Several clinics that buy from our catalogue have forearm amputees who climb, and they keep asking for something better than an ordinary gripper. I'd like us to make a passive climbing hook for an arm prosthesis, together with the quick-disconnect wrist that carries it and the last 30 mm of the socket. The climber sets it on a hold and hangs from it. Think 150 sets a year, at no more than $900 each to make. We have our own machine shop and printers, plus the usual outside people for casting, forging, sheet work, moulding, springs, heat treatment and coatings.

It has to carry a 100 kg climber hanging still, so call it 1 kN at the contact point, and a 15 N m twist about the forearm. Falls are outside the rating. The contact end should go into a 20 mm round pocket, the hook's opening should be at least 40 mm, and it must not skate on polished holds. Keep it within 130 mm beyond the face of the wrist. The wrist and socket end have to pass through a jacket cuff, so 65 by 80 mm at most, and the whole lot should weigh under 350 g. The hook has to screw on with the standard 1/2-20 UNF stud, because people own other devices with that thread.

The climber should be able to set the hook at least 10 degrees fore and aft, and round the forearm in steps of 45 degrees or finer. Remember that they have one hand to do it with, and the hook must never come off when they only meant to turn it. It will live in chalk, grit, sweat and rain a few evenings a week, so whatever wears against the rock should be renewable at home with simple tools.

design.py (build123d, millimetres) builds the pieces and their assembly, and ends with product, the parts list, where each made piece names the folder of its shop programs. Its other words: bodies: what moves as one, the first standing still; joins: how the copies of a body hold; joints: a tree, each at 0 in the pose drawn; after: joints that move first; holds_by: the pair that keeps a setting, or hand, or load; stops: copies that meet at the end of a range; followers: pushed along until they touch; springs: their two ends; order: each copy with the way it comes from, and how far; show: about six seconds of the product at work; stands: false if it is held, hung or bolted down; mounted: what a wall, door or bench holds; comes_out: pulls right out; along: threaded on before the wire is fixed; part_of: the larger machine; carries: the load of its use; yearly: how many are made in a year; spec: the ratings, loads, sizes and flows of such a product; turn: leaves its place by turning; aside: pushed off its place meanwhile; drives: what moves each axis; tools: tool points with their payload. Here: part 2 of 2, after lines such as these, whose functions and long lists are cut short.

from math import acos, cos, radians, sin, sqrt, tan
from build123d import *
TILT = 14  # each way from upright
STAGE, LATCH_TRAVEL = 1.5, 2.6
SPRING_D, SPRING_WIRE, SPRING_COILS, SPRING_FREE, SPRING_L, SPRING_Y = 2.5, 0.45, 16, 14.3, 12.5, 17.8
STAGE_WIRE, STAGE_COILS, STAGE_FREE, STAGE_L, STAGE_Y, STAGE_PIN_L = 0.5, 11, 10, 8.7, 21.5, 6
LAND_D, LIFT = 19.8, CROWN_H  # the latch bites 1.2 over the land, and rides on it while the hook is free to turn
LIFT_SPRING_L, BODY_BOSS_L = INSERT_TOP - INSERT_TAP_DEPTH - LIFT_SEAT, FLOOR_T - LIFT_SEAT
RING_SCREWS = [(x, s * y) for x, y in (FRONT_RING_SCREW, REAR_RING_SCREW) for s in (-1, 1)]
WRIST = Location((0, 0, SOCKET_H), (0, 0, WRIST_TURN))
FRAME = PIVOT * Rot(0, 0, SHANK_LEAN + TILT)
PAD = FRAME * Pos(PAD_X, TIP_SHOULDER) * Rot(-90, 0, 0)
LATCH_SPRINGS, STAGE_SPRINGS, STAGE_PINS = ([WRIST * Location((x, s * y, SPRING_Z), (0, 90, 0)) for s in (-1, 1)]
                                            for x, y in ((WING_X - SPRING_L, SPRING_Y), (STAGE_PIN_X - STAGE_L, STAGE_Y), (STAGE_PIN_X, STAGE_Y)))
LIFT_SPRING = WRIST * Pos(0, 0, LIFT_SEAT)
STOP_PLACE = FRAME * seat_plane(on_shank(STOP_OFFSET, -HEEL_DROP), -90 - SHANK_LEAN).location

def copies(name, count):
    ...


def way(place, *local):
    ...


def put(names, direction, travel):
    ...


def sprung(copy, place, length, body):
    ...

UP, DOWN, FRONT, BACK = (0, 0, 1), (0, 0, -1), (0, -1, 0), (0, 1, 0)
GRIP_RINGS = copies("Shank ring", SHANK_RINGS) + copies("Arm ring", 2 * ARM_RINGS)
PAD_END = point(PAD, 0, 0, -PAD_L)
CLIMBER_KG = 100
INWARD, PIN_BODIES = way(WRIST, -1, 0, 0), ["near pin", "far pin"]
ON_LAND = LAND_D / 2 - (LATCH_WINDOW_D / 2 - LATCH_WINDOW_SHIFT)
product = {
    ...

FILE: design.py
    "followers": [{"joint": body, "between": [pin, "Latch-1"], "toward": -1} for body, pin in zip(PIN_BODIES, copies("Stage pin", 2))],
    "stops": [  # as shipped; the stop screw, turned out, ends the forward tilt earlier
        {"joint": "latch", "at": 0, "between": ["Latch-1", "Body plate-1"]},
        {"joint": "latch", "at": LATCH_TRAVEL, "between": ["Latch-1", "Body plate-1"]},
        *[{"joint": body, "at": 0, "between": [pin, "Body plate-1"]} for body, pin in zip(PIN_BODIES, copies("Stage pin", 2))],
        {"joint": "tilt", "at": 0, "between": ["Frame-1", "Wrist adapter-1"]},
        {"joint": "tilt", "at": 2 * TILT, "between": ["Frame-1", "Wrist adapter-1"]},
    ],
    "springs": [
        *[sprung(copy, place, SPRING_L, "latch") for copy, place in zip(copies("Latch spring", 2), LATCH_SPRINGS)],
        *[sprung(copy, place, STAGE_L, body) for copy, place, body in zip(copies("Stage spring", 2), STAGE_SPRINGS, PIN_BODIES)],
        sprung("Lift spring-1", LIFT_SPRING, LIFT_SPRING_L, "adapter"),
    ],
    "order": [
        {"put": ["Socket-1"]},
        put(["Laminating ring-1"], UP, 25),
        put(["Body plate-1"], UP, 30),
        put(["Lift spring-1"], UP, 35),
        put(["Latch-1"], UP, 10),
        put(copies("Stage pin", 2), UP, 10),
        put(copies("Stage spring", 2) + copies("Latch spring", 2), UP, 10),
        put(["Index ring-1"], UP, 10),
        put(copies("Ring screw", len(RING_SCREWS)), UP, 18),
        put(["Face cap-1"], UP, 15),
        put(copies("Face screw", 3), UP, 20),
        {"group": "tip", "steps": [{"put": ["Tip core-1"]}, put(["Pad-1"], way(PAD, *DOWN), 15)]},
        {"group": "frame", "steps": [
            {"put": ["Frame-1"]},
            *[{"put": [ring], "along": "Frame-1"} for ring in GRIP_RINGS],
            put(["Stop screw-1"], way(STOP_PLACE, *UP), 12),
            put(["@tip"], way(FRAME, 1, 0, 0), 25),
            put(["Tip screw-1"], FRONT, 12),
            put(["Tip screw-2"], BACK, 12),
            put(["Spacer washer-1"], FRONT, 12),  # a dab of grease keeps each on its spigot
            put(["Spacer washer-2"], BACK, 12)]},
        {"group": "axle", "steps": [{"put": ["Axle-1"]}, put(["Lock nut-2"], BACK, 12)]},
        {"group": "insert", "steps": [{"put": ["Wrist insert-1"]}, put(["Cushion ring-1"], UP, 8)]},
        {"group": "hook", "steps": [
            {"put": ["Wrist adapter-1"]},
            put(["@frame"], UP, 30),
            put(["@axle"], BACK, 30),
            put(["Lock nut-1"], FRONT, 12),
            put(["@insert"], DOWN, 20)]},
        {**put(["@hook"], UP, 40),  # the tail's cone pushes these aside
         "aside": {"Latch-1": way(WRIST, -LATCH_TRAVEL, 0, 0), **{pin: way(WRIST, STAGE - LATCH_TRAVEL, 0, 0) for pin in copies("Stage pin", 2)}}},
    ],
    "show": [
        {"move": {"latch": STAGE}, "seconds": 0.4},
        {"move": {"roll.slide": LIFT}, "seconds": 0.3},
        {"move": {"latch": ON_LAND}, "seconds": 0.2},
        {"move": {"roll.turn": -90}, "seconds": 1.5},
        {"move": {"roll.slide": 0}, "seconds": 0.5},
        {"move": {"latch": 0}, "seconds": 0.2},
        {"move": {"tilt": 2 * TILT}, "seconds": 1},
        {"move": {"tilt": 0}, "seconds": 1},
    ],
    "drives": [],
    "tools": [{"on": "Pad-1", "at": PAD_END, "payload_kg": CLIMBER_KG}],
    "carries": [{"on": ["Pad-1"], "newtons": 10 * CLIMBER_KG, "way": UP}],
    "stands": False,
    "mounted": ["Socket-1"],
    "part_of": "arm prosthesis",
    "spec": {"grams": 170 + 111 + 30, "mates": [["Wrist adapter-1", "1/2-20"]]},
}
